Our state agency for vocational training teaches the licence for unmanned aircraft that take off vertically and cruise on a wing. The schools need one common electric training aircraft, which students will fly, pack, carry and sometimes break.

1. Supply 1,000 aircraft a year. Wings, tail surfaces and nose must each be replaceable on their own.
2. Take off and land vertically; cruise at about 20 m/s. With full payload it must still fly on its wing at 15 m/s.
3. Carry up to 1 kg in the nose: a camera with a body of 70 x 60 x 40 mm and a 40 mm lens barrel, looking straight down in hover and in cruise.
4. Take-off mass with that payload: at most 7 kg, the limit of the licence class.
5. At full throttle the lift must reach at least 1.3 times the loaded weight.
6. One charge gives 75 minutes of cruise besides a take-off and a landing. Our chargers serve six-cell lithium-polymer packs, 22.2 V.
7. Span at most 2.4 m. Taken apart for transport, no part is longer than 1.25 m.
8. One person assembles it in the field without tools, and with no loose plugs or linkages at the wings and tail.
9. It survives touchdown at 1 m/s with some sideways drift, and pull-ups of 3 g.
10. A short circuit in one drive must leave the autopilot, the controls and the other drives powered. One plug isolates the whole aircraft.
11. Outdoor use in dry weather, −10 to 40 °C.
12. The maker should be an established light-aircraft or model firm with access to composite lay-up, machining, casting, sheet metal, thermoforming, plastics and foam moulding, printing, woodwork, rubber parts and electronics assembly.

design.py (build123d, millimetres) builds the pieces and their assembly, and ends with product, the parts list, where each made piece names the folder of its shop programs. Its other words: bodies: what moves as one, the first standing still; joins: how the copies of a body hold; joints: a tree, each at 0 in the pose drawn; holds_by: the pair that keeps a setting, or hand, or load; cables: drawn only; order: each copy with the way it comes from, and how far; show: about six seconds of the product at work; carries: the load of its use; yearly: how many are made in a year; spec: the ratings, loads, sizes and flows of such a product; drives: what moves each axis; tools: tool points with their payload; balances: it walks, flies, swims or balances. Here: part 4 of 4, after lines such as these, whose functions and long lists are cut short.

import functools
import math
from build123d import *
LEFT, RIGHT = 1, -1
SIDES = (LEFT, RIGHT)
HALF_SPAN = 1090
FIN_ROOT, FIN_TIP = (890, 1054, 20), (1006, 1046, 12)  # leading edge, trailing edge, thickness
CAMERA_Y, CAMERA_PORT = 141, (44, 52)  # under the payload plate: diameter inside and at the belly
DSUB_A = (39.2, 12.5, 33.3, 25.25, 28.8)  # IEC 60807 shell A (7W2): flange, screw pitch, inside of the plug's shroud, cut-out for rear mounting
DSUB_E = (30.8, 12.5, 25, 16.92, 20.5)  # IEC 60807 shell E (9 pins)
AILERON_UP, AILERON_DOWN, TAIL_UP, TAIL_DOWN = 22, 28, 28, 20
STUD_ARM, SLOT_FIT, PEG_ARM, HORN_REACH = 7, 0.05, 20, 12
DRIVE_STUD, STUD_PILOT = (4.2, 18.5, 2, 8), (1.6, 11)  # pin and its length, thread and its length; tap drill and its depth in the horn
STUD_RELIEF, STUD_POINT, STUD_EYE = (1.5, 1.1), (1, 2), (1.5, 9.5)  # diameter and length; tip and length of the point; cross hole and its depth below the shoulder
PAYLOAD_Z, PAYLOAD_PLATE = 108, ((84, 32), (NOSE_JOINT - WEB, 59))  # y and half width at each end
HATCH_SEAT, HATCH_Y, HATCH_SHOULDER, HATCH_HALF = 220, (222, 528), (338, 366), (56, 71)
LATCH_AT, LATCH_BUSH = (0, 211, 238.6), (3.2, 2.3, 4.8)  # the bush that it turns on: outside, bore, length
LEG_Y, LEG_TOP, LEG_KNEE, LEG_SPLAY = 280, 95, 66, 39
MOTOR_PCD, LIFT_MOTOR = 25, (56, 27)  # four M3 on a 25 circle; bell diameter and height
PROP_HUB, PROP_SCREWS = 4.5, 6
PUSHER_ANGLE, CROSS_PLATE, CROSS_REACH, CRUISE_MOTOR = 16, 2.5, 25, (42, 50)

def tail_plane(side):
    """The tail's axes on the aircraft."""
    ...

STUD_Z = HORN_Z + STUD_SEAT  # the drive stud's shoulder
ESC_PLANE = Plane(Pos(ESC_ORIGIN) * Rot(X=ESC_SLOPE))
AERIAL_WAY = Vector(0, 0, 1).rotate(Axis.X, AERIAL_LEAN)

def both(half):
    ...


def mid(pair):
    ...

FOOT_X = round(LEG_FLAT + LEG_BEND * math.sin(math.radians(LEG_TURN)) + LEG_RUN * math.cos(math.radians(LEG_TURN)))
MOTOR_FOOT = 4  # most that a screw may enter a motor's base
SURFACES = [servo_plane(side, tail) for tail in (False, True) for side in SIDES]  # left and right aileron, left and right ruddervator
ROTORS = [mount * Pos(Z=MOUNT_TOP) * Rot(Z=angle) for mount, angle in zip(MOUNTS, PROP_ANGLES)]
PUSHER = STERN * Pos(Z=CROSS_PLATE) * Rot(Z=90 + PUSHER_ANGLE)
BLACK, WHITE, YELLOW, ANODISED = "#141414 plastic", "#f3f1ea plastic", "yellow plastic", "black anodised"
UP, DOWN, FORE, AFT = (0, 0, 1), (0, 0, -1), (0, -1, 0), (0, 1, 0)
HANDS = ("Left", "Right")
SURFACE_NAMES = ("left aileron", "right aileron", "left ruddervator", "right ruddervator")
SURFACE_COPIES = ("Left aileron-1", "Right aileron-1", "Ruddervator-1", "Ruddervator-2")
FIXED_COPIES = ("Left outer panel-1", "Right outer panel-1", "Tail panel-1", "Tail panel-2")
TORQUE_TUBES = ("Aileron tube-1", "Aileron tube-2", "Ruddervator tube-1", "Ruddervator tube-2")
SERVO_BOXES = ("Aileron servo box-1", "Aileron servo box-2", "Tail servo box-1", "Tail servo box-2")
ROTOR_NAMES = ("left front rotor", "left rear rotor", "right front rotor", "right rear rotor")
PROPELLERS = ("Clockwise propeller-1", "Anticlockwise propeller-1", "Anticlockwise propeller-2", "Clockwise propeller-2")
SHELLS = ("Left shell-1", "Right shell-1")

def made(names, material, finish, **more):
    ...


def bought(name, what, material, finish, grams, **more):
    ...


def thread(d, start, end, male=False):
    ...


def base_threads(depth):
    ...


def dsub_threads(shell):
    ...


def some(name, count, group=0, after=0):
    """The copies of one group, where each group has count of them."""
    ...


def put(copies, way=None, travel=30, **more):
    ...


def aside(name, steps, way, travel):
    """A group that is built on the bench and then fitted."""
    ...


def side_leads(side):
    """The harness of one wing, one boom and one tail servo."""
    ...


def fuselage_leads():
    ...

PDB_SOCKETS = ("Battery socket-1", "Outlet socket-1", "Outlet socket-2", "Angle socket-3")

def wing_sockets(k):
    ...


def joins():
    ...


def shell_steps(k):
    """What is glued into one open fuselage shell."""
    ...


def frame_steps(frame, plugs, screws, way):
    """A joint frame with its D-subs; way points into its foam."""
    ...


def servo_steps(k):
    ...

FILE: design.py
def surface_steps(k):
    n, plane = k + 1, SURFACES[k]
    horn = [put(f"Drive horn-{n}"), put([f"Drive pin-{n}", f"Drive stud-{n}"], -plane.z_dir, 20)]
    steps = [put(SURFACE_COPIES[k]), put(TORQUE_TUBES[k], -plane.x_dir, 15), *aside(f"drive horn {n}", horn, -plane.z_dir, 30)]
    steps += [put(pair, -plane.x_dir, 25) for pair in zip(some("Hinge eye", 3, k), some("Hinge fork", 3, k))]
    return aside(SURFACE_NAMES[k], steps, plane.x_dir, 30)


def lift_steps(k):
    n = k + 1
    motor = [put(f"Motor mount-{n}"), put([f"Mount grommet-{n}", f"Boom dowel-{n}"], UP), put([f"Lift motor {part}-{n}" for part in ("base", "windings", "bell")], UP), put(some("Motor screw", 4, k), DOWN)]
    return [*aside(f"lift motor {n}", motor, UP, 40), *aside(f"lift controller {n}", [put(f"Mount tray-{n}"), put(f"Lift ESC-{n}", UP)], DOWN, 40), put(some("Mount screw", 4, k), DOWN)]


def wing_steps(k):
    hand, n, out, inward = HANDS[k], k + 1, (SIDES[k], 0, 0), (-SIDES[k], 0, 0)
    inner = [put(f"{hand} inner wing-1"), put([f"Main boom seat-{n}"], DOWN, 45), put([f"Rear boom seat-{n}"], DOWN, 45), put(some("Insert", 4, k), DOWN),
             put([f"Main spar-{n}", f"Rear spar-{n}"], out, 460), put(some("Stud", 4, k, 4) + some("Stud", 2, k, 12), DOWN, 40), put(SERVO_BOXES[k], SURFACES[k].z_dir, 45),
             *aside(f"{hand.lower()} root frame", frame_steps(f"{hand} root frame-1", f"Wing plug-{n}", some("Plug screw", 2, k, 4), out), inward, 160),
             put(f"{hand} section frame-1", out, 320), put(f"{hand} wing film-1", in_place="wound"), *servo_steps(k),
             *aside(f"{hand.lower()} wing board", [put(f"Wing board-{n}"), put(wing_sockets(k), DOWN, 15)], DOWN, 40), put(some("Board screw", 2, k), DOWN, 40),
             *aside(f"{hand.lower()} main clamp", [put(f"Boom clamp-{4 * k + 1}"), put(f"Boom dowel-{4 + n}", UP)], DOWN, 30), put(f"Boom clamp-{4 * k + 3}", DOWN),
             *aside(f"{hand.lower()} boom", [put(f"Boom-{n}"), put(f"Boom grommet-{n}", UP), *lift_steps(2 * k), *lift_steps(2 * k + 1)], DOWN, 80),
             put([f"Boom clamp-{4 * k + j}" for j in (2, 4)], DOWN), put(some("Clamp screw", 4, k), DOWN, 40),
             put(f"Power plug-{2 + n}", path=[[-9 * SIDES[k], 0, 0], [0, 0, -30]]),
             put(some("Lift plug", 2, k) + some("Servo plug", 3, n), path=[[8 * SIDES[k], 0, 0], [0, 0, -50]]), put(f"Wing cover-{n}", DOWN, 50), put(some("Cover screw", 4, k, 4), DOWN)]
    outer = [put(FIXED_COPIES[k]), *aside(f"{hand.lower()} panel spar", [put(f"Main sleeve-{n}"), put(f"Tip spar-{n}", out, 40)], inward, 460),
             put(f"Rear sleeve-{n}", inward, 130), put(f"{hand} panel frame-1", inward), *surface_steps(k)]
    return [*aside(f"{hand.lower()} inner wing", inner, out, 150), *aside(f"{hand.lower()} outer panel", outer, out, 320)]


def tail_steps(k):
    hand, n, out = HANDS[k], k + 1, tail_plane(SIDES[k]).z_dir
    panel = [put(f"Tail panel-{n}"), put(f"Tail tube-{n}", -out, 270), put(f"{hand} tail frame-1", -out, 60), *surface_steps(2 + k)]
    return [put(SERVO_BOXES[2 + k], out, 45), put(f"{hand} tail socket-1", out), *servo_steps(2 + k), *aside(f"{hand.lower()} tail", panel, out, 60)]


def order():
    port, belly = (1, 0, 0), -ESC_PLANE.z_dir
    floor = [put("Avionics floor-1"), put(["Landing radar-1", *some("Short standoff", 6)], UP), put(some("Stack screw", 6), DOWN)]
    stack = [{"group": "distribution board", "steps": [put("Distribution board-1"), put(PDB_SOCKETS, UP)]}, put("@distribution board", path=[[0, 0, 3], [0, -450, 0]]),
             put([*some("Tall standoff", 4), *some("Front post screw", 2), *some("Power plug", 2)], UP, 110), put("Power plug-5", path=[[0, 9, 0], [0, 0, 110]]),
             *aside("autopilot deck", [put("Autopilot plate-1"), put(["Servo regulator-1", "Control receiver-1"], UP)], FORE, 500),
             *aside("autopilot", [put("Autopilot-1"), put(some("Servo plug", 3), AFT)], UP, 80), put(some("Tall standoff", 4, 1), UP, 80),
             *aside("radio deck", [put("Radio plate-1"), put("Telemetry radio-1", UP)], UP, 50), put(some("Stack screw", 4, after=6), UP, 50)]
    nose = [put("Nose-1"), put("Pitot tube-1", FORE, 50), put("Static port-1", port), put("Static port-2", (-1, 0, 0)),
            *aside("payload plate", [put("Nose reinforcement-1"), put(some("Camera strap", 2), in_place="threaded"), put("Airspeed sensor-1", UP), put("Hose tee-1", UP)], AFT, 110),
            *aside("nose frame", frame_steps("Nose frame-1", some("Nose plug", 2), some("Plug screw", 4, 3), FORE), AFT, 30)]
    cruise = [put("Cross plate-1"), put(["Cruise motor base-1", "Cruise motor bell-1"], AFT), put(some("Motor screw", 4, 4), FORE)]
    steps = [*shell_steps(1), put("Arming switch-1", (-1, 0, 0)), put(["Tail support-1", "Latch post-1"], port, 80),
             *aside("battery tray", [put("Battery tray-1"), put(some("Battery pad", 2), UP)], port, 80),
             *aside("leg plates", [put("Leg plate-1"), put("Leg plate-2", UP), put(some("Tee nut", 4), UP)], port, 80),
             *aside("belly plate", [put("Belly plate-1"), put(some("Tee nut", 4, 1), -belly)], port, 80),
             *aside("avionics floor", floor, port, 80),
             *aside("fin", [put("Fin-1"), put(["Fin spar-1", "Aerial-1"], AERIAL_WAY, 180), put("Fin support-1", AERIAL_WAY, 40), put("Fin shoe-1", -AERIAL_WAY, 110)], port, 80),
             *aside("left shell", shell_steps(0), port, 150),
             *aside("cruise controller", [put("ESC cover-1"), put("Cruise ESC-1", -belly)], belly, 40), put(some("ESC cover screw", 4), belly), *stack,
             put(["Main cross tube-1", "Rear cross tube-1"], port, 280),
             *aside("fixing plate", [put("Fixing plate-1"), put(some("Tee nut", 2, 4), DOWN)], UP, 40), put(["Hatch rim-1", "Antenna plate-1"], UP, 40),
             *aside("satellite receiver", [put("Satellite receiver-1"), put("Receiver plug-1", FORE, 15)], UP, 30),
             *aside("bulkhead", frame_steps("Bulkhead frame-1", some("Nose socket", 2), some("Plug screw", 4, 2), AFT), FORE, 30),
             put("Cruise motor mount-1", AFT), put(some("Insert", 4, 2), AFT), *aside("cruise motor", cruise, AFT, 30), put(some("Cross plate screw", 4), AFT),
             put("Leg-1", DOWN), put(some("Leg screw", 4), DOWN)]
    for k, hand in enumerate(HANDS):
        frame = frame_steps(f"{hand} fuselage frame-1", f"Wing socket-{k + 1}", some("Plug screw", 2, k), (-SIDES[k], 0, 0))
        steps += [*aside(f"{hand.lower()} fuselage frame", frame, (SIDES[k], 0, 0), 40), *tail_steps(k), *wing_steps(k)]
    steps += [put(some("Wing pin", 2), FORE, 60), {"group": "avionics cover", "steps": [put("Avionics cover-1"), put("Cover plate-1", DOWN)]}, put("@avionics cover", path=[[0, -7, 0], [0, 0, 50]]),
              put(some("Avionics screw", 2), UP, 40), put("Battery-1", path=[[0, 0, 3], [0, -240, 0]]), put(some("Battery strap", 2), in_place="threaded"), put("Battery plug-1", UP, 110),
              {"group": "hatch", "steps": [put("Hatch-1"), put("Hatch tongue-1", DOWN)]},
              put("@hatch", (0, -0.6, 0.8), 60, turn={"at": [0, HATCH_Y[1], 245], "axis": [-1, 0, 0], "angle": 14}),
              *[put(name + "-1", UP) for name in ("Latch bush", "Hatch latch", "Friction washer", "Latch washer", "Latch screw")], *aside("nose", nose, FORE, 60),
              put(PROPELLERS, UP), put(some("Propeller plate", 4), UP), put(some("Propeller screw", 8), UP),
              put("Pusher propeller-1", AFT), put("Pusher washer-1", AFT), put("Pusher nut-1", AFT)]
    return steps


LIFT_MOTOR_NAME, CRUISE_MOTOR_NAME = "brushless outrunner motor 5008, 450 KV, 6S, 30 A", "brushless outrunner motor 3520, 500 KV, 6S, 60 A, with M6 propeller adapter"
SERVO_NAME, HINGE_NAME = "digital metal-gear servo 33 x 12 x 28, 6 V, 0.4 N m", "pinned nylon hinge point 2.6 x 34"
CARBON, TUBE_FINISH = "carbon fibre composite", "#18181a plastic"
FRAMES = [f"{hand} {frame}" for hand in HANDS for frame in ("fuselage frame", "root frame", "section frame", "panel frame", "tail socket", "tail frame")]
SPIN = {"left front rotor": -1, "left rear rotor": 1, "right front rotor": 1, "right rear rotor": -1}  # neighbours turn against each other

product = {
    "name": "Lift-plus-cruise VTOL training drone, 2180 span",
    "yearly": 1000,
    "pieces": {
        **made(("Left shell", "Right shell", "Nose", "Hatch", "Avionics cover", "Fin", "Left inner wing", "Right inner wing", "Left outer panel", "Right outer panel",
                "Left aileron", "Right aileron", "Tail panel", "Ruddervator"), "foam", WHITE),
        **made((*FRAMES, "Nose frame", "Bulkhead frame", "Stud", "Latch post"), "PA6", BLACK),
        "Aileron servo box": {"folder": "servo_box", "material": "PA6", "finish": BLACK},
        "Tail servo box": {"folder": "servo_box", "material": "PA6", "finish": WHITE},
        **made("Drive horn", "PA6-GF30", BLACK, threads=[thread(2, (STUD_ARM, 0, STUD_Z), (STUD_ARM, 0, STUD_Z + DRIVE_STUD[3] + 1))]),
        **made("Hatch latch", "PA6", WHITE), **made("Fin shoe", "PA6", "#dcdcdc plastic"),
        **made(("Main boom seat", "Rear boom seat", "Tail support", "Fin support", "Servo arm"), "PA6-GF30", BLACK), **made("Cruise motor mount", "PA6-GF30", WHITE),
        **made(("Cable cover", "Hatch rim", "Hatch tongue", "Wing cover", "Antenna plate", "Radio plate"), "ABS", BLACK),
        **made(("Nose reinforcement", "Tail reinforcement", "Fixing plate", "Cover plate", "Leg plate", "Belly plate", "Avionics floor", "Autopilot plate"), "plywood", "plywood"),
        **made(("Battery tray", "Tube reinforcement"), "PC", BLACK),
        **made(("Cross plate", "Boom clamp", "Motor mount", "Mount tray"), "aluminium 6061-T6", ANODISED), **made("Leg", "aluminium 7075-T6", ANODISED),
        **made("ESC cover", "aluminium 6063-T6", ANODISED),
        **made("Drive stud", "stainless steel 303", "stainless steel", threads=[thread(2, (0, 0, STUD_RELIEF[1]), (0, 0, DRIVE_STUD[3]), True)]),
        **made("Distribution board", "FR4", "black plastic"), **made("Wing board", "FR4", "black plastic"),
        **bought("Main spar", "carbon tube 12.8 x 10.8 x 718, ground and cross-drilled", CARBON, TUBE_FINISH, 42), **bought("Rear spar", "carbon tube 10.7 x 8.7 x 568, ground", CARBON, TUBE_FINISH, 27),
        **bought("Tip spar", "carbon tube 12.9 x 10.9 x 175", CARBON, TUBE_FINISH, 10), **bought("Fin spar", "wound glass-fibre tube 8 x 5 x 195", "glass fibre composite", WHITE, 11),
        **bought("Aileron tube", "braided carbon tube 5 x 4 x 425, cross-drilled", CARBON, TUBE_FINISH, 4.6), **bought("Ruddervator tube", "braided carbon tube 5 x 4 x 275, cross-drilled", CARBON, TUBE_FINISH, 3),
        **bought("Boom grommet", "flanged slot grommet 12 x 42, nitrile", "rubber", "black rubber", 0.4), **bought("Mount grommet", "flanged slot grommet 12 x 17, nitrile", "rubber", "black rubber", 0.2),
        **bought("Wing pin", "spring-ball detent pin 5 x 20 with knob and cord", "stainless steel", "stainless steel", 5),
        **bought("Main cross tube", "carbon tube 15.3 x 13 x 253.5, cross-drilled", CARBON, TUBE_FINISH, 20), **bought("Rear cross tube", "carbon tube 13.3 x 11 x 253.5", CARBON, TUBE_FINISH, 17),
        **bought("Main sleeve", "carbon tube 15.3 x 13 x 302.5", CARBON, TUBE_FINISH, 24), **bought("Rear sleeve", "carbon tube 13.3 x 11 x 122.5", CARBON, TUBE_FINISH, 8),
        **bought("Tail tube", "carbon tube 8 x 6 x 294", CARBON, TUBE_FINISH, 10), **bought("Boom", "carbon tube 20 x 18 x 606, slotted and drilled", CARBON, TUBE_FINISH, 55),
        **{name: bought(name, "self-adhesive glass-fibre reinforcing tape", "PET", "#dddcde plastic", 16, flexible=True)[name] for name in ("Left wing film", "Right wing film")},
        **bought("Lift motor base", LIFT_MOTOR_NAME, "aluminium 7075", ANODISED, 20, threads=base_threads(MOTOR_FOOT)),
        **bought("Lift motor windings", LIFT_MOTOR_NAME, "copper on silicon steel", "copper", 60),
        **bought("Lift motor bell", LIFT_MOTOR_NAME, "aluminium and steel", ANODISED, 55, threads=[thread(3, (x, 0, LIFT_MOTOR[1]), (x, 0, LIFT_MOTOR[1] - 5)) for x in both(PROP_SCREWS)]),
        **bought("Cruise motor base", CRUISE_MOTOR_NAME, "aluminium, copper and silicon steel", ANODISED, 125, threads=base_threads(5)),
        **bought("Cruise motor bell", CRUISE_MOTOR_NAME, "aluminium and steel", ANODISED, 90, threads=[thread(6, (0, 0, CRUISE_MOTOR[1] + 8), (0, 0, CRUISE_MOTOR[1] + 21), True)]),
        **bought("Clockwise propeller", "carbon propeller 16 x 5.5 CW", CARBON, TUBE_FINISH, 24), **bought("Anticlockwise propeller", "carbon propeller 16 x 5.5 CCW", CARBON, TUBE_FINISH, 24),
        **bought("Pusher propeller", "pusher propeller 15 x 10", "PA6-GF30", BLACK, 44), **bought("Propeller plate", "propeller clamp plate 20, holes 12 apart", "aluminium 6061-T6", ANODISED, 1.6),
        **bought("Lift ESC", "brushless speed controller 6S 50 A, potted", "aluminium and resin", BLACK, 28), **bought("Cruise ESC", "brushless speed controller 6S 80 A", "aluminium and resin", BLACK, 72),
        **bought("Servo case", SERVO_NAME, "PA6-GF30", BLACK, 16), **bought("Servo output", SERVO_NAME, "steel", "steel", 1, threads=[thread(2, (0, 0, -4), (0, 0, -8))]),
        **bought("Hinge fork", HINGE_NAME, "PA6", BLACK, 0.2), **bought("Hinge eye", HINGE_NAME, "PA6", BLACK, 0.1),
        **bought("Battery", "lithium polymer pack 6S 22.2 V 22 Ah 25C, with balance lead, protection and thermistor", "lithium polymer", "#23272e plastic", 2450),
        **bought("Battery strap", "fibre-reinforced hook-and-loop strap 20 x 400", "fabric", "black fabric", 8), **bought("Camera strap", "back-to-back hook-and-loop strap 10 x 400", "fabric", "black fabric", 2),
        **bought("Battery pad", "self-adhesive hook-and-loop strip 20 x 280", "fabric", "black fabric", 3),
        **bought("Battery socket", "QS10 board socket, 180 A", "PA6 and copper", BLACK, 22), **bought("Battery plug", "QS10-S anti-spark plug, 180 A", "PA6 and copper", BLACK, 24),
        **bought("Outlet socket", "XT60 upright board socket, 60 A", "PA6 and brass", YELLOW, 3.5), **bought("Angle socket", "XT60PW-M right-angle board socket with two retaining legs, 60 A", "PA6 and brass", YELLOW, 4),
        **bought("Power plug", "XT60 plug, 60 A", "PA6 and brass", YELLOW, 3.5),
        **bought("Lift socket", "XT30PW-M right-angle board socket with two retaining legs, 30 A", "PA6 and brass", YELLOW, 1.2), **bought("Lift plug", "XT30 plug, 30 A", "PA6 and brass", YELLOW, 0.9),
        **bought("Servo header", "right-angle header for three keyed servo plugs, 2.54 pitch, 3 A", "PBT and brass", BLACK, 1.5),
        **bought("Autopilot", "autopilot on carrier board, 5 V, 14 outputs on keyed servo sockets, gyros, accelerometers and barometer", "aluminium and FR4", "#2a2c30 plastic", 75),
        **bought("Servo regulator", "switching regulator 6S to 6 V 10 A", "aluminium and FR4", "blue anodised", 22), **bought("Control receiver", "radio-control receiver 2.4 GHz, 5 V, S.Bus", "ABS", BLACK, 8),
        **bought("Landing radar", "radar altimeter 24 GHz, 5 V 1 W", "ABS", WHITE, 22), **bought("Telemetry radio", "telemetry radio 900 MHz, 5 V 2 W", "aluminium and FR4", "aluminium", 18),
        **bought("Aerial", "rod aerial 900 MHz, 6 x 195", "glass fibre", BLACK, 12), **bought("Satellite receiver", "GNSS receiver with compass, 48 round, 5 V", "ASA", WHITE, 30),
        **bought("Servo plug", "keyed 3-pin servo plug, 2.54 pitch, 3 A", "PBT and brass", BLACK, 0.3),
        **bought("Receiver plug", "elbow plug of the GNSS lead", "PA6", BLACK, 2), **bought("Arming switch", "lit push button 8 mm, 5 V arming switch", "PA6", "red plastic", 3),
        **bought("Pitot tube", "pitot tube 6 x 43 with hose nipple 2.4", "aluminium 6061-T6", ANODISED, 3), **bought("Airspeed sensor", "differential pressure airspeed sensor, 5 V, I2C", "ABS", BLACK, 5),
        **bought("Static port", "flush static port 6 x 9 with hose nipple 2.4", "aluminium 6061-T6", ANODISED, 0.7), **bought("Hose tee", "push-on hose tee 2.4", "PP", WHITE, 0.2),
        **bought("Wing socket", "D-sub 7W2 socket, high-conductivity power contacts 70 A, with M3 bushes", "steel and PBT", "nickel", 9, threads=dsub_threads(DSUB_A)),
        **bought("Wing plug", "D-sub 7W2 plug, high-conductivity power contacts 70 A, with M3 bushes", "steel and PBT", "nickel", 9, threads=dsub_threads(DSUB_A)),
        **bought("Nose socket", "D-sub 9-pin socket with M3 bushes", "steel and PBT", "nickel", 5, threads=dsub_threads(DSUB_E)),
        **bought("Nose plug", "D-sub 9-pin plug with M3 bushes", "steel and PBT", "nickel", 5, threads=dsub_threads(DSUB_E)),
        **bought("Tee nut", "tee nut M3 x 3, pronged", "steel", "zinc steel", 0.5, threads=[thread(3, (0, 0, 0.8), (0, 0, -3))]),
        **bought("Short standoff", "hexagon standoff M3 x 10, female-female", "aluminium 6061-T6", ANODISED, 0.5, threads=[thread(3, (0, 0, 0), (0, 0, 10))]),
        **bought("Tall standoff", "hexagon standoff M3 x 30, male-female", "aluminium 6061-T6", ANODISED, 2.1, threads=[thread(3, (0, 0, 0), (0, 0, -6), True), thread(3, (0, 0, 30), (0, 0, 23))]),
        **{name: {"bought": standard, "finish": "blackened steel"} for name, standard in (
            ("Cover screw", "TAPPING 2.2x6.5"), ("Board screw", "TAPPING 2.2x6.5"), ("Servo screw", "TAPPING 2.2x6.5"), ("Arm screw", "ISO7045 M2x4"),
            ("Avionics screw", "ISO7380 M3x6"), ("Motor screw", "ISO7380 M3x6"), ("Stack screw", "ISO7380 M3x8"), ("ESC cover screw", "ISO7380 M3x6"), ("Propeller screw", "ISO7380 M3x10"),
            ("Leg screw", "ISO7380 M3x12"), ("Mount screw", "ISO7380 M3x20"), ("Cross plate screw", "ISO4762 M3x6"), ("Clamp screw", "ISO4762 M3x30"), ("Plug screw", "ISO10642 M3x8"),
            ("Front post screw", "ISO7380 M3x6"), ("Pusher washer", "ISO7089 M6"), ("Pusher nut", "ISO7040 M6"))},
        "Latch screw": {"bought": "TAPPING 2.2x9.5"}, "Latch washer": {"bought": "ISO7089 M2.5"}, "Insert": {"bought": "INSERT M3x4"},
        "Drive pin": {"bought": "ISO2338 4x18"}, "Boom dowel": {"bought": "ISO2338 3x6"},
        **bought("Latch bush", "spacer bush 2.3 x 3.2 x 4.8", "brass", "nickel", 0.2),
        **bought("Friction washer", "silicone friction washer 3.2 x 6 x 1, squeezed a fifth", "silicone", "white rubber", 0.02),
    },
    "bodies": {
        "airframe": list(SHELLS),
        **{name: [f"Lift motor bell-{k + 1}", PROPELLERS[k], f"Propeller plate-{k + 1}", *some("Propeller screw", 2, k)] for k, name in enumerate(ROTOR_NAMES)},
        "pusher": ["Cruise motor bell-1", "Pusher propeller-1", "Pusher washer-1", "Pusher nut-1"],
        **{name: [SURFACE_COPIES[k], TORQUE_TUBES[k], *[f"{piece}-{k + 1}" for piece in ("Drive horn", "Drive stud", "Drive pin", "Servo arm", "Arm screw", "Servo output")], *some("Hinge eye", 3, k)]
           for k, name in enumerate(SURFACE_NAMES)},
        "hatch latch": ["Hatch latch-1"],
    },
    "joins": joins(),
    "joints": [
        *[{"name": name, "type": "hinge", "on": "airframe", "moves": name, "at": list(place.position), "axis": UP} for name, place in zip(ROTOR_NAMES, ROTORS)],
        {"name": "pusher", "type": "hinge", "on": "airframe", "moves": "pusher", "at": list(PUSHER.position), "axis": AFT},
        *[{"name": name, "type": "hinge", "on": "airframe", "moves": name, "at": list(plane.origin), "axis": list(plane.z_dir * side), "range": throw}
          for name, plane, side, throw in zip(SURFACE_NAMES, SURFACES, SIDES * 2, [[-AILERON_DOWN, AILERON_UP]] * 2 + [[-TAIL_DOWN, TAIL_UP]] * 2)],
        {"name": "hatch latch", "type": "hinge", "on": "airframe", "moves": "hatch latch", "at": LATCH_AT, "axis": UP, "holds_by": ["Friction washer-1", "Hatch latch-1"]},
    ],
    "drives": [
        # Lift: 0.021 N m/A at 20 A and 30 A; 17 N takes 0.37 N m, and 28 N takes 0.62. Cruise: 0.019 N m/A at 45 A and 60 A, for 35 N at rest.
        # Speeds are without load; each throttle's ceiling is set on the bench to the peak current. Servos: 0.13 s for 60 degrees; full throw at 22 m/s takes 0.09 N m.
        *[{"joint": name, "by": [f"Lift motor base-{k + 1}", f"Lift motor bell-{k + 1}"], "rated": 0.42, "peak": 0.63, "speed": 9990 * 6} for k, name in enumerate(ROTOR_NAMES)],
        {"joint": "pusher", "by": ["Cruise motor base-1", "Cruise motor bell-1"], "rated": 0.85, "peak": 1.14, "speed": 11100 * 6},
        *[{"joint": name, "by": [f"Servo case-{k + 1}", f"Servo output-{k + 1}"], "rated": 0.14, "peak": 0.4, "speed": 460} for k, name in enumerate(SURFACE_NAMES)],
    ],
    "tools": [{"on": "Nose reinforcement-1", "at": [0, CAMERA_Y, PAYLOAD_Z + 3], "payload_kg": 1}],
    "carries": [{"on": ["Nose reinforcement-1"], "newtons": 10}],
    "balances": True,
    # Rails
    #   22.2 V: battery, an 8 AWG pair, QS10 (180 A) and the shunt on the distribution board; 40 A in hover, 133 A in a climbing transition, 180 A with all five drives at their peak.
    #     Each wing (60 A at peak): 63 A fuse, XT60, a 12 AWG pair, 7W2 contacts A2 and A1 (70 A), XT60, wing board.
    #     Each lift controller (10 A in hover, 22 A climbing, 30 A at peak): 35 A fuse, XT30, a 16 AWG pair; three 16 AWG phase leads to its motor.
    #     Cruise controller (10 A in cruise, 45 A in transition, 60 A at peak): 63 A fuse, XT60, a 12 AWG pair; three 12 AWG phase leads.
    #   6 V, 10 A: by a 3 A fuse and the servo regulator to the autopilot's servo rail; 7W2 contact 4 to each aileron servo, a lead each to the tail servos (1 A at stall).
    #   5 V, 3 A: by a 2 A fuse and the converter on the distribution board to the autopilot, which feeds the receivers, radio, radar and airspeed sensor.
    # Signals
    #   Outputs 9 to 12: lift controllers, by 7W2 contacts 1 and 2. Outputs 1 and 5: ailerons, by contact 3; contact 5 is their ground.
    #   Outputs 2 and 6: ruddervators. Output 3: cruise controller, held off until the radar shows 2 m.
    #   Inputs: control receiver (S.Bus), satellite receiver and compass, radar, radio with its aerial in the fin, airspeed sensor through the nose's D-sub,
    #   battery volts and amps (to 220 A) from the distribution board. The arming switch holds all nine outputs off; pulling the QS10, upright under the hatch, isolates the aircraft.
    # Air: a hose from the pitot tube, and one from the static port in each cheek through the tee, to the airspeed sensor.
    "cables": fuselage_leads() + side_leads(LEFT) + side_leads(RIGHT),
    "order": order(),

    "show": [
        {"move": {"left aileron": AILERON_UP, "right aileron": -AILERON_DOWN, "left ruddervator": TAIL_UP, "right ruddervator": TAIL_UP}, "seconds": 0.8},
        {"move": {"left aileron": -AILERON_DOWN, "right aileron": AILERON_UP, "left ruddervator": -TAIL_DOWN, "right ruddervator": -TAIL_DOWN}, "seconds": 0.9},
        {"move": {name: 0 for name in SURFACE_NAMES}, "seconds": 0.5},
        {"move": {name: way * 1080 for name, way in SPIN.items()}, "seconds": 1.6, "steady": True},  # hover
        {"move": {**{name: way * 1800 for name, way in SPIN.items()}, "pusher": 720}, "seconds": 1.1, "steady": True},  # transition
        {"move": {"pusher": 1800, "left aileron": 12, "right aileron": -15, "left ruddervator": 14, "right ruddervator": -10}, "seconds": 1.4, "steady": True},  # a turn on the wing
    ],
    "spec": {"grams": 6060, "size": [2 * HALF_SPAN, None, None], "volts": 22.2,
             "loads": [*[{"on": "Leg-1", "newtons": 200, "way": UP, "at": [side * FOOT_X, LEG_Y, 0]} for side in SIDES],  # touchdown at 1 m/s
                       *[{"on": "Fin shoe-1", "newtons": newtons, "way": way, "at": [0, mid(FIN_TIP[:2]), 0]} for newtons, way in ((100, UP), (50, (1, 0, 0)))],  # the fin's share of it, and drift
                       *[{"on": sleeve, "newtons": 50, "way": UP} for sleeve in some("Main sleeve", 2)],  # lift of an outer panel at 3 g
                       *[{"on": mount, "newtons": 28, "way": UP} for mount in some("Motor mount", 4)], {"on": "Cross plate-1", "newtons": 35, "way": FORE}]},  # full thrust
}
